We need our own strain wave reducer for the joints of a small robot arm, because the bought ones arrive late and eat the margin. It's a complete 100:1 unit. The arm link bolts straight to its output with no other bearing outside. Torque at the output is 67 Nm rated with 2,000 rpm going in, 157 Nm at every start and stop, and 289 Nm for a moment in a crash. The link also tilts the output with up to 120 Nm. Play at the output has to stay under 20 arcsec. The motor is a 400 W servo, 1.27 Nm continuous and three times that in bursts. Its shaft is 14 mm with a 5 mm key and a tapped end, and can sit 0.1 mm off centre.

The neighbours are fixed. The unit goes through an 86 H7 bore in the fixed link and is held by eight M5 screws on a 96 mm circle. Eight more M5 between those hold the motor plate, which is pocketed over the first eight heads and has a 67 H7 recess 3 mm deep, a 40 mm pocket a further 10 mm deep for the shaft end, and seals with a 2 mm O-ring cord. The driven link has a 20 mm spigot, 8 mm long, and eight M8 screws on a 42 mm circle. Cables run outside. Keep it under 60 mm long overall and under 1.7 kg. It lives in damp workshops at 0 to 40 °C, any way up, and mustn't leak grease.

We'll build 3,000 a year, and I want each one to cost us no more than €280. As you know, we're a gear and turning shop. Our hobber runs only straight involute hobs, and our grinders do round and flat work, nothing else. Castings, mouldings and standard bearing parts we can buy in.

---

**What the joint has to carry**

At a pitch diameter near 63.5 mm, 67 Nm is 2.1 kN round the teeth and 289 Nm is 9.1 kN. The 157 Nm case comes at every start, so it sets fatigue. The 289 Nm case sets the joints. The 120 Nm tilt goes through the output bearing and must not reach the thin cup.

The motor needs 67/100 = 0.67 Nm before losses. Its 1.27 Nm leaves 47% for them. At 157 Nm it needs 1.57 Nm plus losses, from a burst rating of 3.8 Nm.

**Fitting through an 86 mm bore**

The link's bore limits everything behind the flange's 86 mm centring band to an 85 mm barrel. I consider three flexible gears:

- A hat, with its floor turned outward, puts its screws outside a 62 mm tube. That leaves no room beside them for an output bearing inside 85 mm.
- A flat ring is shorter, but needs a second toothed ring, and the second mesh adds play.
- A cup keeps its screws inside the tube, so the bearing can sit behind it. I take the cup.

The ring is fixed and the cup turns the output. With 200 cup teeth in 202 ring teeth, that gives 200/2 = 100:1, reversed. Holding the cup and turning the ring would give 101:1.

The cup is 33 mm long, with 30 mm from floor to mouth and teeth over the last 10 mm. It leans from its floor, so the radial movement is 0.2 mm at the teeth's inner end, 0.25 over the balls and 0.3 at the mouth. With 15 mm from floor to mouth, the inner end would move only a third as far as the mouth.

**Teeth from a straight hob**

The cup takes one pass of a module 0.3, 14.5° hob. Unshifted, 200 teeth would sit on a 60 mm circle, inside the flexible bearing's 61.3 mm outside diameter. A shift of 5.4 modules puts the roots at 62.49 mm, with 0.6 mm of metal below, and the tips at 63.84 mm.

A straight hob can't follow the cup's lean, so the tips are turned to a cone that falls 0.14 mm toward the floor. The ring has straight 23° flanks with rounded crowns. The mouth bears on the flanks and the sections behind it on the crowns. The teeth engage 0.36 mm over the balls and pass 0.12 mm or more clear on the short axis.

A step of 0.003 mm in diameter changes the flank gap by 0.003 × tan 23° = 0.0013 mm, or 8 arcsec. Our grinders can't do teeth, so finished cups, rings and wave generators are measured and matched in classes of 0.003 mm.

**The cup and its bolted joint**

The wall is 0.3 mm and the floor 0.4 mm. Springing the mouth oval bends the metal under the teeth by 3 × 206,000 × 0.3 × 0.3/31² = 58 MPa, before the notches and the tooth load. At 289 Nm the floor beside the boss blend carries 289,000/(2π × 23² × 0.4) = 217 MPa in shear.

The material is 42CrMo4 bar bought tempered to 36 HRC. It can still be cut, and the thin cup never sees a furnace. After hobbing and tumbling its tooth roots are shot-peened, and only then is it measured for matching. The peening isn't in the model yet. A forging would need dies and its own heat treatment, which the price aim argues against.

Eight M6 screws at 15 kN on a 34 mm circle hold 8 × 15 × 0.15 × 17 = 306 Nm by friction on degreased faces. A 30 mm circle would hold 270 Nm and slip. Four 4 mm dowels, tight in both pieces, back them up. If the faces are oily (0.1), friction holds 204 Nm and each dowel takes 1.6 kN.

**A bearing that carries the arm**

Catalogue crossed roller bearings of 60 mm bore are 76 to 90 mm outside. The large ones will not pass the link. The thin ones leave 4.5 mm of barrel wall, and two 60 × 78 × 10 ball bearings 3.5 mm, with no room for screws. So the races are our own parts: an outer race split in two halves, each 7 mm thick at the screws, and the output ring as inner race. Twenty-eight bought 5 mm rollers run crossed on a 62 mm circle.

At 120 Nm the worst roller carries about 120/(14 × 0.5 × 0.031 × 0.707) = 780 N. On 3.5 mm of track that is 1.8 GPa, against the usual static limit of 4 GPa. The races are 100Cr6, induction hardened and ground.

Nylon spacers keep the rollers from rubbing. About 1.9 mm stays free round the circle, 0.8 mm with every spacer at its thickest. Damp and heat swell them by about 28 × 1.83 × 1.2% = 0.6 mm.

**One casting for housing and ring gear**

An aluminium housing would be lighter but would need a separate toothed ring, and only 1.2 mm lies between the tooth roots and the 67 mm spigot. The mass limit allows iron. Turning the housing from steel bar starts with over 2.2 kg for a part of about 0.7 kg. So it is a ductile iron casting, turned all over. The bore behind the teeth opens to 67 mm, so a broach runs straight through.

**Driving the oval**

The flexible ball bearing is bought, 45.2 × 61.3 × 9 mm. The C45 cam's oval is milled, since our grinders can't follow it. Its press in the race is 0.04 mm, and 0.03 at the least. That stretches the race to 206,000 × 0.03/45.2 = 137 MPa and holds it with about 2π × 137 × 1.7 × 6 × 0.1 = 880 N. The thrust at 289 Nm is about 2 × 289/0.0635 × 0.07 × tan 20° = 230 N.

A cam fixed to the shaft would force the motor's 0.1 mm error into the mesh. An Oldham ring lets it float 0.2 mm each way on the hub. Its lugs have 0.02 mm of play, worth about 5 arcsec at the output. The cam's slot lies on the short axis, where the race carries no load.

**Keeping the grease in**

A 60 × 70 × 5 lip seal runs on the output ring, which is closed in the middle because no cable passes through. O-rings seal the housing joint and the split race. The motor plate closes the input side on its own cord, in a groove 1.5 mm deep. The unit has no seal round the motor's shaft, so the motor must bring one. Whether it does must still be checked with the motor's maker. There are no cables or hoses in the unit.

**Assembly and service**

1. Rollers and spacers go into the open V between front race and output ring. The rear race closes it with four M3 screws, and the seal follows.
2. Dowels, cup, clamp plate and M6 screws go in from the motor side.
3. The matched housing drops over the cup, and sixteen M3 screws hold it from behind. The outside is then degreased and given an air-drying paint, so none lies under the screw heads. The motor side is closed for this, and the flange's faces, holes and fits, the seal and the output ring are masked.
4. Hub, Oldham ring, cam with its bearing, washer and circlip form one wave generator. It goes in last, greased, and backlash is measured after running in.

The wave generator draws out on the motor side, so it can be fixed to the shaft by an end screw, or regreased, without opening the output bearing.

**Check against the brief**

- Ratio: met, 200/2 = 100:1.
- Mating sizes: met, with an 86 h7 band, a 67 h7 spigot 2.5 mm high, eight M5 clearance holes and eight M5 threads on 96 mm, a 14 H7 hub bore with a 5 mm keyway, and a 20 H7 bore 9 mm deep inside eight M8 threads on 42 mm.
- Length: met, 53 mm against 60.
- Mass: met, about 1.5 kg against 1.7 (0.96 fixed, 0.41 output, 0.17 input).
- Rated 67 Nm: motor torque suffices. Life is to be tested; I estimate 5,500 h for the flexible bearing.
- 157 Nm: to be tested. I estimate the cup's tooth roots at 0.95 of their fatigue limit, which is thin. A cup that cracks through drops the arm, and a brake on the motor can't hold it. So the roots are shot-peened, which may warp the thin wall. Before release that must be tried, and peened cups that have first taken 289 Nm must prove a margin in a fatigue run above 157 Nm.
- 289 Nm: the bolted joint holds. Friction alone has only 6% in hand on clean faces, but on oily ones the dowels load the cup's holes with just 1,600/(4 × 3) = 130 MPa, against a yield of 1,000 MPa. The tooth roots probably yield locally, so this is for rare crashes only, and to be tested.
- Tilt of 120 Nm: met. The rollers are at 1.8 GPa, and the worst rear screw sees 2 × 120/(16 × 0.0395) = 380 N against 3.3 kN of preload.
- Play under 20 arcsec: to be tested on every unit. Cup, ring and wave generator each vary within a class, so even if the tightest set has no play in its teeth, the loosest can have 3 × 8 = 24 arcsec there, and 29 with the Oldham lugs' 5. The classes must be narrowed, or sets over the limit matched afresh.
- Shaft 0.1 mm off centre: met, with 0.2 mm of float.
- Damp and 0 to 40 °C: spacer room met; grease tightness any way up and cold starts at 0 °C to be tested. The outside is iron and steel, and oil alone won't last in the damp, so it is to be painted, though the model still has it bare. The fits and the seal's track stay bare and are greased at mounting. The bolting faces stay bare and dry, as greased ones could slip at 289 Nm. Rust is still a weak spot, above all where the paint ends, and also to be tested. Painting and masking add to the cost.
- €280: not costed, which must be done from quotes and shop times before release. The cast housing, the cup from bar, one-pass hobbing, the milled cam and bought rolling parts serve it.

The other weak spots are the cup's roots and the straight teeth. Their tumbled tip edges carry much of the load until they bed in. Matching also costs measuring time and a stock of parts.

design.py (build123d, millimetres) builds the pieces and their assembly, and ends with product, the parts list, where each made piece names the folder of its shop programs. Its other words: bodies: what moves as one, the first standing still; joins: how the copies of a body hold; joints: a tree, each at 0 in the pose drawn; flexible: thin and springy; couples: gears, screws, belts and cables; order: each copy with the way it comes from, and how far; show: about six seconds of the product at work; stands: false if it is held, hung or bolted down; mounted: what a wall, door or bench holds; part_of: the larger machine; yearly: how many are made in a year; spec: the ratings, loads, sizes and flows of such a product; tolerances: datums, sizes and fits that matter, by piece.

FILE: design.py
"""Size 25 cup-type strain wave reducer, 100:1, with a crossed roller output bearing and an Oldham input hub.

Every ring is built about Z, with z = 0 on the flange's front face and +Z toward the motor.
"""
from math import acos, asin, atan, cos, degrees, hypot, pi, radians, sin, sqrt, tan

from build123d import *


EDGE = 0.3  # broken edges and small lead-ins
LEAD_IN = 0.5
BLEND_R = 0.4  # in turned and ground corners
PILOT_PLAY = 0.01  # off each of the two ground pilots between cup and ring teeth: 0.01 off centre in all

# Gear: 200 cup teeth in 202 ring teeth. The cup cones from its floor, so the wave grows from 0.2 at the teeth's inner end
# to 0.3 at the mouth. The mouth bears on the ring's straight flanks near the long axis, and the sections behind it on
# the ring's crowns further round: at 67 Nm a fifth of the teeth or more share the load, over nine tenths of their length.
# Backlash is set by matching finished pieces: cups and rings are measured over pins, wave generators across their long
# axis, and sets are picked from classes of 0.003.
CUP_TEETH = 200
RING_TEETH = 202
RATIO = CUP_TEETH / (CUP_TEETH - RING_TEETH)  # -100 input turns for one of the output
WAVE = 0.25  # over the balls the cup moves out so far on the long axis, and in on the short one
MODULE = 0.3
PRESSURE_ANGLE = 14.5
CUP_SHIFT = 5.4  # modules; lifts the teeth to the size 25 pitch circle, where their flanks lean 23 degrees
CUP_THICKENING = 0.2  # by a hob with thin teeth
CUP_TIP_D = MODULE * (CUP_TEETH + 2 * CUP_SHIFT + 2)
CUP_ROOT_D = MODULE * (CUP_TEETH + 2 * CUP_SHIFT - 2.5)
CUP_FORM_D = CUP_ROOT_D + 0.24  # where the flanks run into the round root
TIP_FALL = 0.14  # the tips are turned to a cone toward the floor, so that every section meets the ring's crowns
TIP_FALL_Z = 1  # where that cone begins
RING_TIP_D = 63.52  # the teeth engage 0.36 over the balls
RING_LEAN = 23  # of the straight flanks
RING_CROWN_D = 63.96  # from here to its tip each flank is an arc
RING_CROWN_R = 0.5  # the crowns fall away from the path of the cup's tips, so loaded teeth enter clear
RING_GAP_W = 0.37  # where the crowns begin; the straight flanks set the backlash
RING_ROOT_R = 0.09

# Circular spline, which is the housing
FLANGE_D = 107
FLANGE_T = 10
FLANGE_PCD = 96
FLANGE_HOLES = 8  # of each kind
FLANGE_HOLE_D = 5.5  # ISO 273 clearance for M5
FLANGE_THREAD = 5
FLANGE_SINK = 0.2  # at the mouth of every hole
SPIGOT_D = 67  # h7, for the motor plate's 67 H7 recess
SPIGOT_H = 2.5
FACE_GROOVE = (77.6, 83, 1.5)  # inside, outside, depth: for the motor plate's 2 mm O-ring cord
BAND_D = 86  # h7, for the link's 86 H7 bore
BAND_Z = -15
BAND_LEAD = 1
BARREL_D = 85
HOUSING_Z = -28
CAVITY_D = 67
CAVITY_Z = -FLANGE_T - (CAVITY_D - RING_TIP_D) / 2  # a cone leads the cup into the teeth
PILOT_D = 70
PILOT_H = 1.5
HOUSING_CORD = 1.5
HOUSING_GROOVE = (PILOT_D + 0.2, 74.4, 1.15)

# Crossed roller bearing; the rollers centre the rear race, and their grade sets the preload
HALF_T = 7
RACE_Z = HOUSING_Z - HALF_T
REAR_Z = RACE_Z - HALF_T
SEAL_BOSS_D = 72.5
SEAL_BOSS_R = 0.5
SEAL_BOSS_Z = -46
ROLLER_PCD = 62
ROLLERS = 28
ROLLER_STEP = 360 / ROLLERS
ROLLER_D = 5
ROLLER_L = 4.8
VEE = ROLLER_D / sqrt(2)  # from the roller circle to the root of each 90 degree V
HALF_BORE = ROLLER_PCD + 1
RELIEF_W = 1.1  # wheel relief at the root of each V
RELIEF_DEPTH = 0.3
PILOT_RECESS = PILOT_H + EDGE
SPLIT_CORD = 1
SPLIT_GROOVE = (71.5, 74.2, 0.75)
SPACER_D = 4.7
SPACER_T = 1.83  # crossed neighbours stand 1.9 apart; the rest is room for the spacers to swell
SPACER_BAND = 0.04  # each way, on that thickness
SPACER_TWIST = degrees(atan(sin(radians(ROLLER_STEP / 2))))  # each spacer lies flat on both its rollers
SPACER_RECESS = (2.8, 0.35)  # grease pocket in each end: across, deep
SEAL_BORE, SEAL_D, SEAL_T = 60, 70, 5
SEAL_SEAT_Z = SEAL_BOSS_Z + SEAL_T + 0.9  # DIN 3760 seat
SEAL_ENTRY = (0.8, 20)  # DIN 3760 lead-in of the seat: long, degrees
TRACK_ENTRY = (2, 30)  # DIN 3760 lead-in for the lip: a side, degrees
TRACK_BLEND_R = 2

# Rear screws
REAR_PCD = 79
REAR_THREAD = 3
REAR_HOLE_D = 3.2
HOUSING_SCREWS = 16
HOUSING_SCREW_L = 20
HOUSING_TAP = (8.5, 10)  # depth of the tap's tip and of drilling; the screws enter 6
RACE_SCREWS = 4
RACE_SCREW_L = 12
RACE_SCREW_ANGLE = 2.5 * 360 / HOUSING_SCREWS

# Input hub
HUB_D = 26
HUB_END_Z = 6.5
HUB_BACK_Z = HUB_END_Z - 20.2
HUB_BORE = 14  # H7, for the motor's shaft
KEY_W = 5  # DIN 6885 keyway for a 5 x 5 key
KEY_OVER_BORE = 16.3
KEY_ANGLE = 78
CLIP_GROOVE_D = 24.9  # DIN 471 groove for a 26 shaft
CLIP_GROOVE_W = 1.3
CLIP_T = 1.2
CLIP_ANGLE = 27

# Flexspline
CUP_BORE = 61.3
CUP_WALL = 0.3
CUP_FLOOR_T = 0.4
CUP_CORNER_R = 1.5
CUP_BLEND_R = 1
CUP_TEETH_Z = SPIGOT_H - 10
CUP_TAPER = 3  # from the teeth down to the wall
BOSS_D = 44
BOSS_T = 3
BOSS_Z = HUB_END_Z - 37
FLOOR_Z = BOSS_Z + BOSS_T
BOSS_BORE = 20  # H6, on the output ring's pilot

# Cup to output ring. Eight screws of 15 kN on degreased faces hold 306 Nm by friction (0.15). The dowels are tight in
# both pieces, so nothing shifts before they bear: on oily faces (0.1) each takes 1.6 kN of the 289 Nm, 130 MPa.
CUP_PCD = 34
CUP_SCREWS = 8
CUP_SCREW_ANGLE = 180 / CUP_SCREWS  # halfway between the output's threads
CUP_THREAD = 6
CUP_HOLE_D = 6.4  # ISO 273 fine
CUP_SCREW_L = 14
CUP_TAP = (11.5, 13)  # the screws enter 8
DOWELS = 4
DOWEL_PCD = 27
DOWEL_D = 4
DOWEL_DRILL = DOWEL_D - 0.2
DOWEL_PRESS = 0.02  # in the output ring
DOWEL_CUP_PRESS = 0.01  # m6 pins are 0.004 to 0.012 over, so the widest reamed hole still grips
DOWEL_POSITION = 0.02  # zone of each hole, from the ring's ground diameters and from the cup's bore
PILOT_POSITION = 0.01  # zone of the ring's pilot, which is ground in one holding with the seal's track
DOWEL_L = 10
DOWEL_SUNK = 6
CLAMP_T = 3
CLAMP_BORE = BOSS_BORE + 0.1
CLAMP_DOWEL_HOLE_D = DOWEL_D + 0.2

# Output ring
OUTPUT_Z = SEAL_BOSS_Z - 0.5
OUTPUT_D = ROLLER_PCD - 1
OUTPUT_STEP_Z = RACE_Z - 4.5
TRACK_Z = OUTPUT_Z + TRACK_ENTRY[0] / tan(radians(TRACK_ENTRY[1]))  # where the seal's track begins
CUP_PILOT_Z = FLOOR_Z + CLAMP_T - LEAD_IN  # the end of the pilot for cup and clamp plate
CENTRE_BORE = 20  # H7, centres the driven link
CENTRE_BORE_Z = OUTPUT_Z + 9  # its floor
CENTRE_DRILL = 18
CENTRE_RELIEF_W = 2
OUTPUT_PCD = 42
OUTPUT_HOLES = 8
OUTPUT_THREAD = 8
OUTPUT_TAP = (10, 12.2)

# Cam and flexible bearing
CAM_D = 45.2  # mean of the oval
CAM_PRESS = 0.04  # every cam is gauged to this within 0.01, and holds 800 N at least against a thrust of 230
BEARING_CLEARANCE = 0.05  # radial, as bought; the tightest cam just takes it up
CAM_FACE_Z = 1
CAM_BORE = HUB_D + 0.4  # the cam floats on the hub and centres itself
CAM_SHOULDER_D = 47.5
CAM_POCKET_PCD = 36  # two curved pockets in the cam's back keep the input's inertia down
CAM_POCKET_W = 6.5
CAM_POCKET_ENDS = (30, 150)  # degrees from the slot
INNER_RACE_D = 48.8
INNER_RACE_W = 6.4
OUTER_RACE_BORE = 58.6
OUTER_RACE_W = 9
CAM_SEAT_Z = CAM_FACE_Z - INNER_RACE_W
CAM_BACK_Z = CAM_SEAT_Z - 1
BALLS = 23
BALL_D = 5.5
BALL_PCD = (INNER_RACE_D + OUTER_RACE_BORE) / 2
BALL_Z = CAM_FACE_Z - INNER_RACE_W / 2
BALL_ANGLE = 2  # of the first ball, from the keyway
CAGE_W = 3
CAGE_BACK_Z = BALL_Z - 4.3
CAGE_LIP_Z = BALL_Z + 1.3
CAGE_TIP_Z = BALL_Z + 2
CAGE_POCKET_D = BALL_D + 0.3  # on the oval each ball runs WAVE / 2 ahead of its pocket and behind it
CAGE_MOUTH = BALL_D - 0.2  # between the claws
CAGE_FLARE = BALL_D + 0.7  # at the prongs' tips
CLAW_POCKETS = range(1, BALLS, 4)  # clear of the weld line; their prongs give way into the plain pockets
DRAFT = 1
WASHER_D = 34.5
WASHER_BORE = HUB_D + 0.2
WASHER_T = 1
CLIP_Z = CAM_FACE_Z + WASHER_T

# Oldham coupling
COLLAR_D = 35
COLLAR_Z = HUB_BACK_Z + 3.5
OLDHAM_BORE = HUB_D + 1
OLDHAM_PLAY = 0.12  # at each face
LUG_PLAY = 0.02  # lugs are ground to suit their slots: 5 arcsec at the output
OLDHAM_FRONT_Z = CAM_BACK_Z - OLDHAM_PLAY
OLDHAM_BACK_Z = COLLAR_Z + OLDHAM_PLAY
SLOT_W = 8
LUG_H = 3
LUG_BORE = 30
CAM_SLOT_DEPTH = LUG_H + 0.2
COLLAR_SLOT_ROOT = HUB_D / 2 + 0.1
COLLAR_SLOT_R = 1.3
KEEPER_D = 53.5  # rim that stops the cage if a shock unsnaps it
KEEPER_T = 1
KEEPER_Z = CAGE_BACK_Z - 0.8  # the claws catch after 0.45, so the cage runs clear of it

PITCH = {3: 0.5, 5: 0.8, 6: 1, 8: 1.25}  # ISO 261 coarse threads
TAP_DRILL = {3: 2.5, 5: 4.2, 6: 5, 8: 6.8}
CAP_HEAD = {3: (5.5, 2.5), 6: (10, 5)}  # ISO 4762: head, key
DRILL_POINT = 118
UP = (Align.CENTER, Align.CENTER, Align.MIN)


def polar(r, angle):
    return r * cos(radians(angle)), r * sin(radians(angle))


def corners(sketch, *points):
    """The corners of a half section that lie at these (radius, height)."""
    return [sketch.vertices().sort_by_distance((*p, 0))[0] for p in points]


def oval(d):
    """Half axes of a ring of mean diameter d on the cam: the short axis lies along the keyway, X."""
    return d / 2 - WAVE, d / 2 + WAVE


def on_oval(d, angle):
    short, long = oval(d)
    x, y = polar(1, angle)
    return polar(1 / hypot(x / short, y / long), angle)


def ball_centres():
    return [(*on_oval(BALL_PCD, BALL_ANGLE + 360 * k / BALLS), BALL_Z) for k in range(BALLS)]


def across(angle, d, width):
    """The two ends of a width that lies on diameter d about this angle, anticlockwise."""
    return [polar(d / 2, angle + way * degrees(width / d)) for way in (-1, 1)]


def cup_tooth_width(d):
    """Thickness of the shifted involute tooth at diameter d."""
    alpha = radians(PRESSURE_ANGLE)
    roll = acos(CUP_TEETH * MODULE * cos(alpha) / d)
    half_angle = (pi / 2 + 2 * CUP_SHIFT * tan(alpha) + CUP_THICKENING / MODULE) / CUP_TEETH
    return d * (half_angle + tan(alpha) - alpha - tan(roll) + roll)


def cup_gap():
    """The room between two of the cup's teeth, the first of which lies on +X: involute flanks and a round root."""
    middle = 180 / CUP_TEETH
    rows = (CUP_FORM_D, (CUP_FORM_D + CUP_TIP_D) / 2, CUP_TIP_D + 0.1)
    near, far = zip(*[across(middle, d, pi * d / CUP_TEETH - cup_tooth_width(d)) for d in rows])
    with BuildSketch() as gap:
        with BuildLine():
            ThreePointArc(*near)
            Line(near[-1], far[-1])
            ThreePointArc(*far)
            ThreePointArc(near[0], polar(CUP_ROOT_D / 2, middle), far[0])
        make_face()
    return gap.sketch


def cup_crest():
    """The tips of the cup's teeth as (radius, height), from their inner end to the mouth."""
    return [(CUP_TIP_D / 2 - TIP_FALL, CUP_TEETH_Z), (CUP_TIP_D / 2, TIP_FALL_Z), (CUP_TIP_D / 2, SPIGOT_H)]


def ring_gap(angle, steps):
    """One gap of the ring as three runs of points, anticlockwise: crown, root, crown. Straight flanks join them."""
    lean = radians(RING_LEAN)
    at_tip = asin(sin(lean) + (RING_CROWN_D - RING_TIP_D) / 2 / RING_CROWN_R)
    root_d = RING_CROWN_D + (RING_GAP_W - 2 * RING_ROOT_R * cos(lean)) / tan(lean)
    crown = [across(angle, RING_CROWN_D - 2 * RING_CROWN_R * (sin(t) - sin(lean)), RING_GAP_W + 2 * RING_CROWN_R * (cos(lean) - cos(t)))
             for t in (at_tip + (lean - at_tip) * k / steps for k in range(steps + 1))]
    root = [across(angle, root_d + 2 * RING_ROOT_R * (sin(t) - sin(lean)), 2 * RING_ROOT_R * cos(t))[0]
            for t in (lean + (pi - 2 * lean) * k / steps for k in range(steps + 1))]
    near, far = zip(*crown)
    return near, root, far[::-1]


def ring_teeth(steps):
    """The arcs of the toothed bore, each as steps + 1 points; one gap lies on +X."""
    return [arc for k in range(RING_TEETH) for arc in ring_gap(360 * k / RING_TEETH, steps)]


def o_ring_groove(groove, face_z, way):
    """The room of a face groove, sunk from face_z along way."""
    inside, outside, depth = groove
    with BuildPart() as room:
        with BuildSketch(Plane.XY.offset(face_z)):
            Circle(outside / 2)
            Circle(inside / 2, mode=Mode.SUBTRACT)
        extrude(amount=way * depth)
    return room.part


def blind_hole(d, drill_d, depths, face_z, way):
    """The room of a tapped or reamed hole, with the drilled length and the drill's point under it."""
    full, drilled = depths
    point = drill_d / 2 / tan(radians(DRILL_POINT / 2))
    section = [(0, 0), (d / 2, 0), (d / 2, full), (drill_d / 2, full), (drill_d / 2, drilled), (0, drilled + point)]
    with BuildPart() as room:
        with BuildSketch(Plane.XZ):
            Polygon(*[(r, face_z + way * depth) for r, depth in section[::way]], align=None)
        revolve(axis=Axis.Z)
    return room.part


def make_circular_spline():
    pilot_r = (PILOT_D - PILOT_PLAY) / 2
    bore_r = RING_TIP_D / 2 - 0.1
    arcs = ring_teeth(2)
    lines = [Edge.make_line(arc[-1], following[0]) for arc, following in zip(arcs, arcs[1:] + arcs[:1])]
    teeth = Face(Wire([edge for arc, line in zip(arcs, lines) for edge in (Edge.make_three_point_arc(*arc), line)]))
    grooves = [o_ring_groove(FACE_GROOVE, 0, -1), o_ring_groove(HOUSING_GROOVE, HOUSING_Z, 1)]
    thread = blind_hole(REAR_THREAD, TAP_DRILL[REAR_THREAD], HOUSING_TAP, HOUSING_Z, 1)
    with BuildPart() as housing:
        with BuildSketch(Plane.XZ) as section:
            Polygon((CAVITY_D / 2, HOUSING_Z - PILOT_H), (pilot_r, HOUSING_Z - PILOT_H), (pilot_r, HOUSING_Z),
                    (BARREL_D / 2, HOUSING_Z), (BARREL_D / 2, BAND_Z), (BAND_D / 2, BAND_Z + BAND_LEAD),
                    (BAND_D / 2, -FLANGE_T), (FLANGE_D / 2, -FLANGE_T), (FLANGE_D / 2, 0), (SPIGOT_D / 2, 0),
                    (SPIGOT_D / 2, SPIGOT_H), (bore_r, SPIGOT_H), (bore_r, CAVITY_Z + CAVITY_D / 2 - bore_r),
                    (CAVITY_D / 2, CAVITY_Z), align=None)
            chamfer(corners(section, (FLANGE_D / 2, 0), (FLANGE_D / 2, -FLANGE_T)), LEAD_IN)
            chamfer(corners(section, (SPIGOT_D / 2, SPIGOT_H), (BARREL_D / 2, HOUSING_Z),
                            (pilot_r, HOUSING_Z - PILOT_H), (CAVITY_D / 2, HOUSING_Z - PILOT_H)), EDGE)
            chamfer(corners(section, (bore_r, SPIGOT_H)), RING_TIP_D / 2 - bore_r + EDGE)  # the ends of the teeth
            fillet(corners(section, (BAND_D / 2, -FLANGE_T), (SPIGOT_D / 2, 0)), BLEND_R)
        revolve(axis=Axis.Z)
        add(grooves, mode=Mode.SUBTRACT)
        for d, angle in ((FLANGE_THREAD, 0), (FLANGE_HOLE_D, 180 / FLANGE_HOLES)):
            with PolarLocations(FLANGE_PCD / 2, FLANGE_HOLES, angle):
                CounterSinkHole(d / 2, d / 2 + FLANGE_SINK, counter_sink_angle=90)
        with PolarLocations(REAR_PCD / 2, HOUSING_SCREWS):
            add(thread, mode=Mode.SUBTRACT)
        extrude(teeth, amount=-BAND_Z, both=True, mode=Mode.SUBTRACT)
    return housing.part


def outer_raceway(way):
    """One flank of the outer V with its half of the relief, from the bore to the split; way is +1 on the housing's side."""
    root_r = ROLLER_PCD / 2 + VEE
    return [(HALF_BORE / 2, RACE_Z + way * (root_r - HALF_BORE / 2)), (root_r - RELIEF_W / 2, RACE_Z + way * RELIEF_W / 2),
            (root_r + RELIEF_DEPTH, RACE_Z + way * RELIEF_W / 2), (root_r + RELIEF_DEPTH, RACE_Z)]


def inner_raceway(way):
    """One flank of the inner V, from the rim to the floor of the relief."""
    root_r = ROLLER_PCD / 2 - VEE
    return [(OUTPUT_D / 2, RACE_Z + way * (OUTPUT_D / 2 - root_r)), (root_r + RELIEF_W / 2, RACE_Z + way * RELIEF_W / 2),
            (root_r - RELIEF_DEPTH, RACE_Z + way * RELIEF_W / 2)]


def seal_entry():
    """The lead-in of the seal's seat, from the boss's end into the bore."""
    length, angle = SEAL_ENTRY
    return [(SEAL_D / 2 + length * tan(radians(angle)), SEAL_BOSS_Z), (SEAL_D / 2, SEAL_BOSS_Z + length)]


def seal_track():
    """From the output face up the lip's lead-in and along its track."""
    return [(SEAL_BORE / 2 - TRACK_ENTRY[0], OUTPUT_Z), (SEAL_BORE / 2, TRACK_Z), (SEAL_BORE / 2, OUTPUT_STEP_Z - LEAD_IN)]


def make_front_race():
    recess_z = HOUSING_Z - PILOT_RECESS
    groove = o_ring_groove(SPLIT_GROOVE, RACE_Z, 1)
    with BuildPart() as race:
        with BuildSketch(Plane.XZ) as section:
            Polygon(*outer_raceway(1), (BARREL_D / 2, RACE_Z), (BARREL_D / 2, HOUSING_Z), (PILOT_D / 2, HOUSING_Z),
                    (PILOT_D / 2, recess_z), (HALF_BORE / 2, recess_z), align=None)
            chamfer(corners(section, (BARREL_D / 2, RACE_Z), (BARREL_D / 2, HOUSING_Z), (PILOT_D / 2, HOUSING_Z)), EDGE)
        revolve(axis=Axis.Z)
        add(groove, mode=Mode.SUBTRACT)
        with Locations((0, 0, RACE_Z)):
            with PolarLocations(REAR_PCD / 2, HOUSING_SCREWS):
                Hole(REAR_HOLE_D / 2)
            with PolarLocations(REAR_PCD / 2, RACE_SCREWS, RACE_SCREW_ANGLE):
                Hole(REAR_THREAD / 2)
    return race.part


def make_rear_race():
    with BuildPart() as race:
        with BuildSketch(Plane.XZ) as section:
            Polygon((HALF_BORE / 2, SEAL_SEAT_Z), (SEAL_D / 2, SEAL_SEAT_Z), *seal_entry()[::-1],
                    (SEAL_BOSS_D / 2, SEAL_BOSS_Z), (SEAL_BOSS_D / 2, REAR_Z), (BARREL_D / 2, REAR_Z),
                    (BARREL_D / 2, RACE_Z), *outer_raceway(-1)[::-1], align=None)
            chamfer(corners(section, (BARREL_D / 2, RACE_Z), (BARREL_D / 2, REAR_Z), (SEAL_BOSS_D / 2, SEAL_BOSS_Z)), EDGE)
            fillet(corners(section, (SEAL_BOSS_D / 2, REAR_Z), (SEAL_D / 2, SEAL_SEAT_Z)), SEAL_BOSS_R)
        revolve(axis=Axis.Z)
        with Locations((0, 0, RACE_Z)):
            with PolarLocations(REAR_PCD / 2, HOUSING_SCREWS):
                Hole(REAR_HOLE_D / 2)
            with PolarLocations(REAR_PCD / 2, RACE_SCREWS, RACE_SCREW_ANGLE):
                Hole(REAR_HOLE_D / 2)
    return race.part


def make_output_ring():
    """The bearing's inner ring, closed in the middle; the cup's pilot is ground with the raceways."""
    pilot_r = (BOSS_BORE - PILOT_PLAY) / 2
    link_thread = blind_hole(OUTPUT_THREAD, TAP_DRILL[OUTPUT_THREAD], OUTPUT_TAP, OUTPUT_Z, 1)
    cup_thread = blind_hole(CUP_THREAD, TAP_DRILL[CUP_THREAD], CUP_TAP, BOSS_Z, -1)
    dowel_hole = blind_hole(DOWEL_D - DOWEL_PRESS, DOWEL_DRILL, (DOWEL_SUNK, DOWEL_SUNK + 1), BOSS_Z, -1)
    point = CENTRE_DRILL / 2 / tan(radians(DRILL_POINT / 2))
    with BuildPart() as ring:
        with BuildSketch(Plane.XZ) as section:
            Polygon((CENTRE_BORE / 2, OUTPUT_Z), *seal_track(), (OUTPUT_D / 2, OUTPUT_STEP_Z), *inner_raceway(-1), *inner_raceway(1)[::-1],
                    (OUTPUT_D / 2, BOSS_Z), (pilot_r, BOSS_Z), (pilot_r, CUP_PILOT_Z), (0, CUP_PILOT_Z),
                    (0, CENTRE_BORE_Z + point), (CENTRE_DRILL / 2, CENTRE_BORE_Z), (CENTRE_BORE / 2, CENTRE_BORE_Z), align=None)
            chamfer(corners(section, (CENTRE_BORE / 2, OUTPUT_Z), (pilot_r, CUP_PILOT_Z)), LEAD_IN)
            chamfer(corners(section, (OUTPUT_D / 2, BOSS_Z)), EDGE)
            fillet(corners(section, (SEAL_BORE / 2, TRACK_Z)), TRACK_BLEND_R)
            fillet(corners(section, (pilot_r, BOSS_Z)), BLEND_R)
            with Locations((CENTRE_BORE / 2, CENTRE_BORE_Z)):
                Rectangle(2 * RELIEF_DEPTH, CENTRE_RELIEF_W, align=(Align.CENTER, Align.MAX), mode=Mode.SUBTRACT)
        revolve(axis=Axis.Z)
        with PolarLocations(OUTPUT_PCD / 2, OUTPUT_HOLES):
            add(link_thread, mode=Mode.SUBTRACT)
        with PolarLocations(CUP_PCD / 2, CUP_SCREWS, CUP_SCREW_ANGLE):
            add(cup_thread, mode=Mode.SUBTRACT)
        with PolarLocations(DOWEL_PCD / 2, DOWELS):
            add(dowel_hole, mode=Mode.SUBTRACT)
    return ring.part


def make_flexspline():
    """The cup as it is made, round."""
    wall_r = CUP_BORE / 2 + CUP_WALL
    under_z = FLOOR_Z - CUP_FLOOR_T
    taper_z = CUP_TEETH_Z - CUP_TAPER
    gap = cup_gap()
    with BuildPart() as cup:
        with BuildSketch(Plane.XZ) as section:
            Polygon((BOSS_BORE / 2, BOSS_Z), (BOSS_D / 2, BOSS_Z), (BOSS_D / 2, under_z), (wall_r, under_z), (wall_r, taper_z),
                    *cup_crest(), (CUP_BORE / 2, SPIGOT_H), (CUP_BORE / 2, FLOOR_Z), (BOSS_BORE / 2, FLOOR_Z), align=None)
            fillet(corners(section, (CUP_BORE / 2, FLOOR_Z)), CUP_CORNER_R)
            fillet(corners(section, (wall_r, under_z)), CUP_CORNER_R + CUP_WALL)
            fillet(corners(section, (BOSS_D / 2, under_z)), CUP_BLEND_R)
            chamfer(corners(section, (BOSS_BORE / 2, BOSS_Z)), LEAD_IN)
            chamfer(corners(section, (BOSS_D / 2, BOSS_Z), (CUP_BORE / 2, SPIGOT_H), (CUP_TIP_D / 2, SPIGOT_H)), EDGE)
        revolve(axis=Axis.Z)
        with Locations((0, 0, FLOOR_Z)):
            with PolarLocations(CUP_PCD / 2, CUP_SCREWS, CUP_SCREW_ANGLE):
                Hole(CUP_HOLE_D / 2)
            with PolarLocations(DOWEL_PCD / 2, DOWELS):
                Hole((DOWEL_D - DOWEL_CUP_PRESS) / 2)
        with BuildSketch(Plane.XY.offset(taper_z)), PolarLocations(0, CUP_TEETH):
            add(gap)
        extrude(amount=SPIGOT_H - taper_z + 1, mode=Mode.SUBTRACT)
    return cup.part


def make_clamp_plate():
    """Spreads the screws' load on the cup's boss; the output ring's pilot centres it, and the dowels clock it."""
    with BuildPart() as plate:
        with BuildSketch(Plane.XZ) as section:
            with Locations((CLAMP_BORE / 2, FLOOR_Z)):
                Rectangle((BOSS_D - CLAMP_BORE) / 2, CLAMP_T, align=Align.MIN)
            fillet(corners(section, (BOSS_D / 2, FLOOR_Z)), LEAD_IN)  # toward the flexing floor
            chamfer(corners(section, (CLAMP_BORE / 2, FLOOR_Z), (BOSS_D / 2, FLOOR_Z + CLAMP_T)), EDGE)
        revolve(axis=Axis.Z)
        with Locations((0, 0, FLOOR_Z)):
            with PolarLocations(CUP_PCD / 2, CUP_SCREWS, CUP_SCREW_ANGLE):
                Hole(CUP_HOLE_D / 2)
            with PolarLocations(DOWEL_PCD / 2, DOWELS):
                Hole(CLAMP_DOWEL_HOLE_D / 2)
    return plate.part


def make_cam():
    pocket_arc = Edge.make_circle(CAM_POCKET_PCD / 2, Plane.XY, *CAM_POCKET_ENDS)
    with BuildPart() as cam:
        with BuildSketch(Plane.XY.offset(CAM_SEAT_Z)):
            Ellipse(*oval(CAM_D + CAM_PRESS))
        extrude(amount=INNER_RACE_W)
        with BuildSketch(Plane.XY.offset(CAM_BACK_Z)):
            Circle(CAM_SHOULDER_D / 2)
        extrude(amount=CAM_SEAT_Z - CAM_BACK_Z)
        Hole(CAM_BORE / 2)
        chamfer(cam.edges().group_by(Axis.Z)[-1] + cam.edges().group_by(Axis.Z)[0], EDGE)
        # The slot lies on the short axis, where the race carries no load
        with BuildSketch(Plane.XY.offset(CAM_BACK_Z)):
            Rectangle(CUP_BORE, SLOT_W)
        extrude(amount=CAM_SLOT_DEPTH, mode=Mode.SUBTRACT)
        # The pockets are as deep as the slot, so the cam stays solid under the balls
        with BuildSketch(Plane.XY.offset(CAM_BACK_Z)), PolarLocations(0, 2):
            SlotArc(pocket_arc, CAM_POCKET_W)
        extrude(amount=CAM_SLOT_DEPTH, mode=Mode.SUBTRACT)
    return cam.part


def make_oldham_ring():
    with BuildPart() as ring:
        with BuildSketch(Plane.XY.offset(OLDHAM_BACK_Z)):
            Circle(COLLAR_D / 2)
        extrude(amount=OLDHAM_FRONT_Z - OLDHAM_BACK_Z)
        with BuildSketch(Plane.XY.offset(KEEPER_Z)):
            Circle(KEEPER_D / 2)
        extrude(amount=-KEEPER_T)
        chamfer(ring.edges().filter_by(GeomType.CIRCLE).group_by(SortBy.RADIUS)[-1].sort_by(Axis.Z)[-1], EDGE)
        # Lugs along X slide in the cam, lugs along Y in the hub's collar
        for face_z, way, angle in ((OLDHAM_FRONT_Z, 1, 0), (OLDHAM_BACK_Z, -1, 90)):
            with BuildSketch(Plane.XY.offset(face_z)):
                Circle(COLLAR_D / 2)
                Circle(LUG_BORE / 2, mode=Mode.SUBTRACT)
                Rectangle(KEEPER_D, SLOT_W - LUG_PLAY, rotation=angle, mode=Mode.INTERSECT)
            extrude(amount=way * LUG_H)
        Hole(OLDHAM_BORE / 2)
        chamfer(ring.edges().filter_by(GeomType.CIRCLE).group_by(SortBy.RADIUS)[0], EDGE)
        straight = ring.edges().filter_by(GeomType.LINE).group_by(Axis.Z)
        chamfer(straight[0] + straight[-1], EDGE)
    return ring.part


def make_hub():
    clip_top = CLIP_Z + CLIP_T
    with BuildPart() as hub:
        with BuildSketch(Plane.XZ) as section:
            Polygon((HUB_BORE / 2, HUB_BACK_Z), (COLLAR_D / 2, HUB_BACK_Z), (COLLAR_D / 2, COLLAR_Z),
                    (HUB_D / 2, COLLAR_Z), (HUB_D / 2, HUB_END_Z), (HUB_BORE / 2, HUB_END_Z), align=None)
            chamfer(corners(section, (HUB_D / 2, HUB_END_Z)), LEAD_IN)
            chamfer(corners(section, (HUB_BORE / 2, HUB_END_Z), (HUB_BORE / 2, HUB_BACK_Z),
                            (COLLAR_D / 2, HUB_BACK_Z), (COLLAR_D / 2, COLLAR_Z)), EDGE)
            with Locations((CLIP_GROOVE_D / 2, clip_top)):
                Rectangle(HUB_D - CLIP_GROOVE_D, CLIP_GROOVE_W, align=(Align.MIN, Align.MAX), mode=Mode.SUBTRACT)
        revolve(axis=Axis.Z)
        with BuildSketch(Plane.XY.offset(HUB_BACK_Z)):
            Rectangle(KEY_OVER_BORE - HUB_BORE / 2, KEY_W, align=(Align.MIN, Align.CENTER))
        extrude(amount=HUB_END_Z - HUB_BACK_Z, mode=Mode.SUBTRACT)
        with BuildSketch(Plane.XY.offset(HUB_BACK_Z)):
            with PolarLocations(COLLAR_SLOT_ROOT, 2, 90):
                RectangleRounded(SLOT_W, SLOT_W, COLLAR_SLOT_R, align=(Align.MIN, Align.CENTER))
        extrude(amount=COLLAR_Z - HUB_BACK_Z, mode=Mode.SUBTRACT)
    return hub.part


def make_thrust_washer():
    with BuildPart() as washer:
        with BuildSketch():
            Circle(WASHER_D / 2)
            Circle(WASHER_BORE / 2, mode=Mode.SUBTRACT)
        extrude(amount=WASHER_T)
    return washer.part


def cage_pocket(mouth):
    """The room of one ball in the cage, along X: a round seat, a mouth of this width, and a lead-in."""
    side = [(mouth / 2, BALL_Z), (mouth / 2, CAGE_LIP_Z), (CAGE_FLARE / 2, CAGE_TIP_Z), (CAGE_FLARE / 2, BALL_Z + BALL_D)]
    with BuildPart() as pocket:
        with BuildSketch(Plane.YZ):
            Polygon(*side, *[(-y, z) for y, z in side[::-1]], align=None)
            with Locations((0, BALL_Z)):
                Circle(CAGE_POCKET_D / 2)
        extrude(amount=CAGE_W, both=True)
    return pocket.part


def make_ball_cage():
    """A crown that snaps over the balls by the claws of every fourth pocket."""
    lean = (CAGE_TIP_Z - CAGE_BACK_Z) * tan(radians(DRAFT))
    inside, outside = (BALL_PCD - CAGE_W) / 2, (BALL_PCD + CAGE_W) / 2
    clawed, plain = cage_pocket(CAGE_MOUTH), cage_pocket(CAGE_POCKET_D)
    with BuildPart() as cage:
        with BuildSketch(Plane.XZ):
            Polygon((inside, CAGE_BACK_Z), (outside, CAGE_BACK_Z), (outside - lean, CAGE_TIP_Z), (inside + lean, CAGE_TIP_Z), align=None)
        revolve(axis=Axis.Z)
        for k, place in enumerate(PolarLocations(BALL_PCD / 2, BALLS, BALL_ANGLE)):
            with Locations(place):
                add(clawed if k in CLAW_POCKETS else plain, mode=Mode.SUBTRACT)
    return cage.part


def make_roller_spacer():
    recess_d, recess_depth = SPACER_RECESS
    with BuildPart() as spacer:
        with BuildSketch():
            Circle(SPACER_D / 2)
        extrude(amount=SPACER_T / 2, both=True, taper=DRAFT)
        with BuildSketch(*spacer.faces().filter_by(Plane.XY)):
            Circle(recess_d / 2)
        extrude(amount=-recess_depth, taper=5 * DRAFT, mode=Mode.SUBTRACT)
    return spacer.part


# Bought parts

def flexible_race(bore, outside, width):
    """A race of the flexible bearing, oval as it sits on the cam."""
    track = Edge.make_spline([(*on_oval(BALL_PCD, angle), BALL_Z) for angle in range(0, 360, 10)], periodic=True)
    with BuildPart() as race:
        with BuildSketch(Plane.XY.offset(BALL_Z)):
            Ellipse(*oval(outside))
            Ellipse(*oval(bore), mode=Mode.SUBTRACT)
        extrude(amount=width / 2, both=True)
        chamfer(race.edges().group_by(Axis.Z)[-1] + race.edges().group_by(Axis.Z)[0], 0.2)
        with BuildSketch(Plane.XZ):
            with Locations((oval(BALL_PCD)[0], BALL_Z)):
                Circle(BALL_D / 2)
        sweep(path=track, is_frenet=True, mode=Mode.SUBTRACT)
    return race.part


def make_inner_race():
    return flexible_race(CAM_D, INNER_RACE_D, INNER_RACE_W)


def make_outer_race():
    return flexible_race(OUTER_RACE_BORE, CUP_BORE, OUTER_RACE_W)


def make_ball():
    with BuildPart() as ball:
        Sphere(BALL_D / 2)
    return ball.part


def make_grease():
    """The fill between the races: it climbs both, and leaves the balls' crowns bare."""
    inside, outside = INNER_RACE_D / 2 + 0.04, OUTER_RACE_BORE / 2 - 0.04
    at_inner, at_outer = (inside, CAM_FACE_Z - 0.2), (outside, BALL_Z + OUTER_RACE_W / 2 - LEAD_IN)
    with BuildPart() as grease:
        with BuildSketch(Plane.XZ):
            with BuildLine():
                Polyline(at_inner, (inside, CAGE_TIP_Z), (outside, CAGE_TIP_Z), at_outer)
                ThreePointArc(at_outer, (BALL_PCD / 2, BALL_Z + BALL_D / 2 - 0.2), at_inner)
            make_face()
        revolve(axis=Axis.Z)
        scale(by=(*[2 * half / BALL_PCD for half in oval(BALL_PCD)], 1), about=(0, 0, 0))
        with Locations(*ball_centres()):
            Sphere(BALL_D / 2, mode=Mode.SUBTRACT)
    return grease.part


def make_circlip():
    back, tip, lug, lug_w, gap, eye_d = 3.1, 1.5, 4.5, 6, 5, 2  # DIN 471 26 x 1.2, in its groove
    seat_r = CLIP_GROOVE_D / 2
    with BuildPart() as clip:
        with BuildSketch():
            Circle(seat_r + lug)
            Rectangle(HUB_D, gap + 2 * lug_w, align=(Align.MIN, Align.CENTER), mode=Mode.INTERSECT)
            with Locations(((tip - back) / 2, 0)):
                Circle(seat_r + (back + tip) / 2)
            Circle(seat_r, mode=Mode.SUBTRACT)
            Rectangle(HUB_D, gap, align=(Align.MIN, Align.CENTER), mode=Mode.SUBTRACT)
            with Locations(*[polar(seat_r + lug - eye_d, angle) for angle in (-21, 21)]):
                Circle(eye_d / 2, mode=Mode.SUBTRACT)
        extrude(amount=CLIP_T)
        fillet(clip.edges().filter_by(Axis.Z).sort_by_distance((0, 0, 0))[-4:], 0.8)
    return clip.part


def make_roller():
    with BuildPart() as roller:
        Cylinder(ROLLER_D / 2, ROLLER_L)
        chamfer(roller.edges().filter_by(GeomType.CIRCLE), EDGE)
    return roller.part


def make_lip_seal():
    """Case, web and sprung lip; the open side faces the grease."""
    shaft, case = SEAL_BORE / 2 - 0.1, SEAL_D / 2 + 0.1  # lip and rubber jacket are both squeezed
    with BuildPart() as seal:
        with BuildSketch(Plane.XZ) as section:
            Polygon((shaft + 0.8, 0), (case, 0), (case, SEAL_T), (case - 1.2, SEAL_T), (case - 1.2, 1.2), (shaft + 1.6, 1.2),
                    (shaft + 1.4, 4.4), (shaft + 0.7, 4.4), (shaft, 3.6), (shaft, 3.3), (shaft + 0.8, 1.6), align=None)
            chamfer(corners(section, (case, SEAL_T), (case, 0)), EDGE)
            with Locations((shaft + 1.9, 3.4)):
                Circle(0.7)  # garter spring
        revolve(axis=Axis.Z)
    return seal.part


def make_o_ring(bore, cord):
    with BuildPart() as ring:
        Torus((bore + cord) / 2, cord / 2)
    return ring.part


def make_dowel():
    with BuildPart() as dowel:
        Cylinder(DOWEL_D / 2, DOWEL_L, align=UP)
        chamfer(dowel.edges().filter_by(GeomType.CIRCLE), EDGE)
    return dowel.part


def make_cap_screw(d, length):
    head_d, key = CAP_HEAD[d]
    with BuildPart() as screw:
        Cylinder(head_d / 2, d, align=UP)
        fillet(screw.edges().sort_by(Axis.Z)[-1], d / 8)
        with Locations((0, 0, -length)):
            Cylinder(d / 2, length, align=UP)
        chamfer(screw.edges().sort_by(Axis.Z)[0], d / 10)
        with BuildSketch(Plane.XY.offset(d)):
            RegularPolygon(key / 2, 6, major_radius=False)
        extrude(amount=-0.55 * d, mode=Mode.SUBTRACT)
    return screw.part


# Places: the axis lies level, with the motor side toward -Y
AXIS_HEIGHT = FLANGE_D / 2
FIXED = Location((0, 0, AXIS_HEIGHT), (90, 0, 0))
INPUT = FIXED * Rot(0, 0, KEY_ANGLE)
OUTPUT = FIXED * Rot(0, 0, (KEY_ANGLE - 90) / RATIO)  # teeth face gaps on the cam's long axis
MOTOR_SIDE, LINK_SIDE = [0, -1, 0], [0, 1, 0]


def round_the_axis(pcd, count, z, start=0):
    return [Rot(0, 0, start + 360 * k / count) * Pos(pcd / 2, 0, z) for k in range(count)]


def on_axis(z):
    return [0, -z, AXIS_HEIGHT]


def into_the_vee(copy, angle):
    """Rollers and spacers slide in down the front race's flank."""
    x, z = polar(sqrt(0.5), angle)
    return {"put": [copy], "from": [x, sqrt(0.5), z], "travel": 20}

if __name__ == "__main__":
    roller, spacer, ball, dowel = make_roller(), make_roller_spacer(), make_ball(), make_dowel()
    housing_screw = make_cap_screw(REAR_THREAD, HOUSING_SCREW_L)
    race_screw = make_cap_screw(REAR_THREAD, RACE_SCREW_L)
    cup_screw = make_cap_screw(CUP_THREAD, CUP_SCREW_L)
    from_behind = Rot(180, 0, 0)
    assembly = Compound(children=[
        FIXED * make_circular_spline(),  # Circular spline-1
        FIXED * make_front_race(),  # Front race-1
        FIXED * make_rear_race(),  # Rear race-1
        FIXED * Pos(0, 0, HOUSING_Z + HOUSING_GROOVE[2] / 2) * make_o_ring(PILOT_D, HOUSING_CORD),  # Housing O-ring-1
        FIXED * Pos(0, 0, RACE_Z + SPLIT_GROOVE[2] / 2) * make_o_ring(SPLIT_GROOVE[0], SPLIT_CORD),  # Race O-ring-1
        FIXED * Pos(0, 0, SEAL_SEAT_Z - SEAL_T) * make_lip_seal(),  # Lip seal-1
        *[FIXED * at * from_behind * housing_screw for at in round_the_axis(REAR_PCD, HOUSING_SCREWS, REAR_Z)],  # Housing screw
        *[FIXED * at * from_behind * race_screw for at in round_the_axis(REAR_PCD, RACE_SCREWS, REAR_Z, RACE_SCREW_ANGLE)],  # Race screw
        *[FIXED * at * Rot(0, 45 * (-1) ** k, 0) * roller for k, at in enumerate(round_the_axis(ROLLER_PCD, ROLLERS, RACE_Z))],  # Roller
        *[FIXED * at * Rot(90 - SPACER_TWIST * (-1) ** k, 0, 0) * spacer
          for k, at in enumerate(round_the_axis(ROLLER_PCD, ROLLERS, RACE_Z, -ROLLER_STEP / 2))],  # Roller spacer
        OUTPUT * make_output_ring(),  # Output ring-1
        OUTPUT * make_flexspline(),  # Flexspline-1
        OUTPUT * make_clamp_plate(),  # Clamp plate-1
        *[OUTPUT * at * dowel for at in round_the_axis(DOWEL_PCD, DOWELS, BOSS_Z - DOWEL_SUNK)],  # Dowel
        *[OUTPUT * at * cup_screw for at in round_the_axis(CUP_PCD, CUP_SCREWS, FLOOR_Z + CLAMP_T, CUP_SCREW_ANGLE)],  # Cup screw
        INPUT * make_hub(),  # Hub-1
        INPUT * make_oldham_ring(),  # Oldham ring-1
        INPUT * make_cam(),  # Cam-1
        INPUT * make_inner_race(),  # Flexible inner race-1
        INPUT * make_outer_race(),  # Flexible outer race-1
        *[INPUT * Pos(centre) * ball for centre in ball_centres()],  # Ball
        INPUT * make_ball_cage(),  # Ball cage-1
        INPUT * make_grease(),  # Grease-1
        INPUT * Pos(0, 0, CAM_FACE_Z) * make_thrust_washer(),  # Thrust washer-1
        FIXED * Rot(0, 0, CLIP_ANGLE) * Pos(0, 0, CLIP_Z) * make_circlip(),  # Circlip-1
    ])


def copies(piece, count):
    return [f"{piece}-{k + 1}" for k in range(count)]


def dowel_holes(d, size, z):
    return [{"at": [*polar(DOWEL_PCD / 2, 360 * k / DOWELS), z], "d": d, "size": size, "position": DOWEL_POSITION} for k in range(DOWELS)]


FLEXIBLE_BEARING = f"flexible ball bearing {CAM_D} x {CUP_BORE} x {OUTER_RACE_W}, radial clearance {BEARING_CLEARANCE}, with gear grease"
ON_THE_CAM = ["Flexible inner race-1", *copies("Ball", BALLS), "Grease-1"]
ON_THE_SEAT = [CUP_PCD / 2, 0, BOSS_Z]
ON_THE_PILOT = [(BOSS_BORE - PILOT_PLAY) / 2, 0, FLOOR_Z + CLAMP_T / 2]
IN_THE_BOSS = [BOSS_BORE / 2, 0, BOSS_Z + BOSS_T / 2]
SPACER_LAND_R = (SPACER_D + SPACER_RECESS[0]) / 4

product = {
    "name": "Strain wave reducer unit, size 25, 100:1",
    "yearly": 3000,
    "pieces": {
        "Circular spline": {"folder": "circular_spline", "material": "ductile iron", "finish": "steel"},
        "Front race": {"folder": "front_race", "material": "bearing steel 100Cr6", "finish": "steel"},
        "Rear race": {"folder": "rear_race", "material": "bearing steel 100Cr6", "finish": "steel"},
        "Output ring": {"folder": "output_ring", "material": "bearing steel 100Cr6", "finish": "steel"},
        # The cup is cut from bar that is bought quenched and tempered to 36 HRC (yield 1000 MPa), and tumbled;
        "Flexspline": {"folder": "flexspline", "material": "alloy steel 42CrMo4", "finish": "steel", "flexible": True},
        "Clamp plate": {"folder": "clamp_plate", "material": "alloy steel 42CrMo4", "finish": "steel"},
        "Cam": {"folder": "cam", "material": "steel C45", "finish": "steel"},
        "Oldham ring": {"folder": "oldham_ring", "material": "alloy steel 42CrMo4", "finish": "steel"},
        "Hub": {"folder": "hub", "material": "steel C45", "finish": "steel"},
        "Thrust washer": {"folder": "thrust_washer", "material": "spring steel", "finish": "steel"},
        "Ball cage": {"folder": "ball_cage", "material": "PA6-GF30", "finish": "#e6dfb8 plastic"},
        "Roller spacer": {"folder": "roller_spacer", "material": "PA6", "finish": "white plastic"},
        "Flexible inner race": {"bought": FLEXIBLE_BEARING, "material": "bearing steel 100Cr6", "finish": "steel", "grams": 13},
        "Flexible outer race": {"bought": FLEXIBLE_BEARING, "material": "bearing steel 100Cr6", "finish": "steel", "grams": 17},
        "Ball": {"bought": FLEXIBLE_BEARING, "material": "bearing steel 100Cr6", "finish": "chrome", "grams": 0.7},
        "Grease": {"bought": FLEXIBLE_BEARING, "material": "grease", "finish": "#dde01e plastic", "grams": 1},
        "Roller": {"bought": f"cylindrical roller {ROLLER_D} x {ROLLER_L}, hardened and ground", "material": "bearing steel 100Cr6", "finish": "steel", "grams": 0.7},
        "Lip seal": {"bought": f"rotary shaft seal {SEAL_BORE} x {SEAL_D} x {SEAL_T} NBR", "material": "rubber NBR", "finish": "black rubber", "grams": 8},
        "Housing O-ring": {"bought": f"ORING {PILOT_D}x{HOUSING_CORD}", "material": "rubber NBR"},
        "Race O-ring": {"bought": f"ORING {SPLIT_GROOVE[0]}x{SPLIT_CORD}", "material": "rubber NBR"},
        "Circlip": {"bought": f"circlip DIN 471 {HUB_D} x {CLIP_T}", "material": "spring steel", "finish": "blackened steel", "grams": 2, "flexible": True},
        "Dowel": {"bought": f"hardened dowel pin ISO 8734 {DOWEL_D} m6 x {DOWEL_L}", "material": "bearing steel 100Cr6", "finish": "steel", "grams": 1},
        # All screws are class 12.9 and go in with thread locker: M3 at 2 Nm, M6 at 18 Nm
        "Housing screw": {"bought": f"ISO4762 M{REAR_THREAD}x{HOUSING_SCREW_L}", "finish": "blackened steel"},
        "Race screw": {"bought": f"ISO4762 M{REAR_THREAD}x{RACE_SCREW_L}", "finish": "blackened steel"},
        "Cup screw": {"bought": f"ISO4762 M{CUP_THREAD}x{CUP_SCREW_L}", "finish": "blackened steel"},
    },
    # The outer race grips the cup and turns with it; the balls in its groove carry the wave generator.
    # Balls and cage orbit at 0.45 of the input's speed, and rollers and spacers at half the output's;
    # The unit is sold without motor, brake, encoder or cable.
    "bodies": {
        "housing": ["Circular spline-1"],
        "output": ["Output ring-1", "Flexspline-1", "Flexible outer race-1", "Clamp plate-1",
                   *copies("Dowel", DOWELS), *copies("Cup screw", CUP_SCREWS)],
        "wave generator": ["Hub-1", "Oldham ring-1", "Cam-1", "Thrust washer-1", "Circlip-1", *ON_THE_CAM, "Ball cage-1"],
    },
    "joins": [
        ["Flexible inner race-1", "Cam-1", "press"],
        ["Flexible outer race-1", "Flexspline-1", "press"],  # a push fit that the sprung cup grips
        ["Lip seal-1", "Rear race-1", "press"],
        *[[pin, piece, "press"] for pin in copies("Dowel", DOWELS) for piece in ("Output ring-1", "Flexspline-1")],
        *[["Ball cage-1", f"Ball-{k + 1}", "snap"] for k in CLAW_POCKETS],
        ["Circlip-1", "Hub-1", "snap"],
    ],
    "joints": [
        # Once fitted, the hub is held lengthwise by the motor's shaft, with an end screw and washer
        {"name": "input", "type": "hinge", "on": "housing", "moves": "wave generator", "at": on_axis(BALL_Z), "axis": MOTOR_SIDE},
        {"name": "output", "type": "hinge", "on": "housing", "moves": "output", "at": on_axis(RACE_Z), "axis": MOTOR_SIDE},
    ],
    # Each turn of the cam sets the cup back by two of its teeth in the fixed ring.
    # The cam drives the cup through the bearing; the teeth mesh between cup and circular spline
    "couples": [{"follows": "output", "drive": "input", "ratio": 1 / RATIO, "between": ["Flexspline-1", "Cam-1"]}],
    "order": [
        # A stepped nest holds the front race and the output ring level and centred while the V is filled
        {"put": ["Front race-1"]},
        {"put": ["Output ring-1"], "from": LINK_SIDE, "travel": 30},
        *[into_the_vee(f"{piece}-{k + 1}", k * ROLLER_STEP) for k in range(ROLLERS) for piece in ("Roller spacer", "Roller")],
        {"put": ["Race O-ring-1"], "from": LINK_SIDE, "travel": 20},
        {"put": ["Rear race-1"], "from": LINK_SIDE, "travel": 20},
        {"put": copies("Race screw", RACE_SCREWS), "from": LINK_SIDE, "travel": 25},
        {"put": ["Lip seal-1"], "from": LINK_SIDE, "travel": 15},
        {"put": copies("Dowel", DOWELS), "from": MOTOR_SIDE, "travel": 15},
        {"put": ["Flexspline-1"], "from": MOTOR_SIDE, "travel": 20},
        {"put": ["Clamp plate-1"], "from": MOTOR_SIDE, "travel": 45},
        {"put": copies("Cup screw", CUP_SCREWS), "from": MOTOR_SIDE, "travel": 50},
        {"group": "housing", "steps": [
            {"put": ["Circular spline-1"]},
            {"put": ["Housing O-ring-1"], "from": LINK_SIDE, "travel": 10}]},
        # The cone under the ring's teeth springs the cup's mouth a little oval as the teeth find their gaps
        {"put": ["@housing"], "from": MOTOR_SIDE, "travel": 45},
        {"put": copies("Housing screw", HOUSING_SCREWS), "from": LINK_SIDE, "travel": 30},
        {"group": "flexible bearing", "steps": [
            {"put": [*ON_THE_CAM, "Flexible outer race-1"]},
            {"put": ["Ball cage-1"], "from": LINK_SIDE, "travel": 15}]},
        {"group": "cam and bearing", "steps": [
            {"put": ["Cam-1"]},
            {"put": ["@flexible bearing"], "from": MOTOR_SIDE, "travel": 15}]},
        {"group": "wave generator", "steps": [
            {"put": ["Hub-1"]},
            {"put": ["Oldham ring-1"], "from": MOTOR_SIDE, "travel": 25},
            {"put": ["@cam and bearing"], "from": MOTOR_SIDE, "travel": 25},
            {"put": ["Thrust washer-1"], "from": MOTOR_SIDE, "travel": 15},
            {"put": ["Circlip-1"], "from": MOTOR_SIDE, "travel": 15}]},
        {"put": ["@wave generator"], "from": MOTOR_SIDE, "travel": 30},
    ],
    "show": [{"move": {"input": 720}, "seconds": 2, "steady": True}, {"move": {"input": 9000}, "seconds": 4, "steady": True}],
    "tolerances": {
        "Output ring": {"features": [{"at": ON_THE_PILOT, "position": PILOT_POSITION},
                                     *dowel_holes(DOWEL_D - DOWEL_PRESS, "H6", BOSS_Z - DOWEL_SUNK / 2)]},
        "Flexspline": {"datums": [ON_THE_SEAT, IN_THE_BOSS],
                       "features": [{"at": IN_THE_BOSS, "size": "H6"}, *dowel_holes(DOWEL_D - DOWEL_CUP_PRESS, "H7", BOSS_Z + BOSS_T / 2)]},
        "Roller spacer": {"datums": [[SPACER_LAND_R, 0, -SPACER_T / 2]],
                          "features": [{"at": [SPACER_LAND_R, 0, SPACER_T / 2], "place": SPACER_BAND}]},
    },
    "stands": False,
    "mounted": ["Circular spline-1"],
    "part_of": "robot arm joint with its servo motor",
    "spec": {
        "size": [FLANGE_D, HUB_END_Z - OUTPUT_Z, FLANGE_D],
        "grams": 1500,
        "mates": [["Circular spline-1", f"PCD {FLANGE_PCD}"], ["Output ring-1", f"PCD {OUTPUT_PCD}"]],
        # 67 Nm rated at 2000 rpm in, 157 Nm at start and stop, 289 Nm for a moment
        "work": [{"drive": "input", "by": "motor", "out": "output", "travel": 360 / -RATIO, "newtons": 67000, "rated": 1270}],  # 400 W servo
        "loads": [{"joint": "output", "newton_metres": 289}],
    },
}
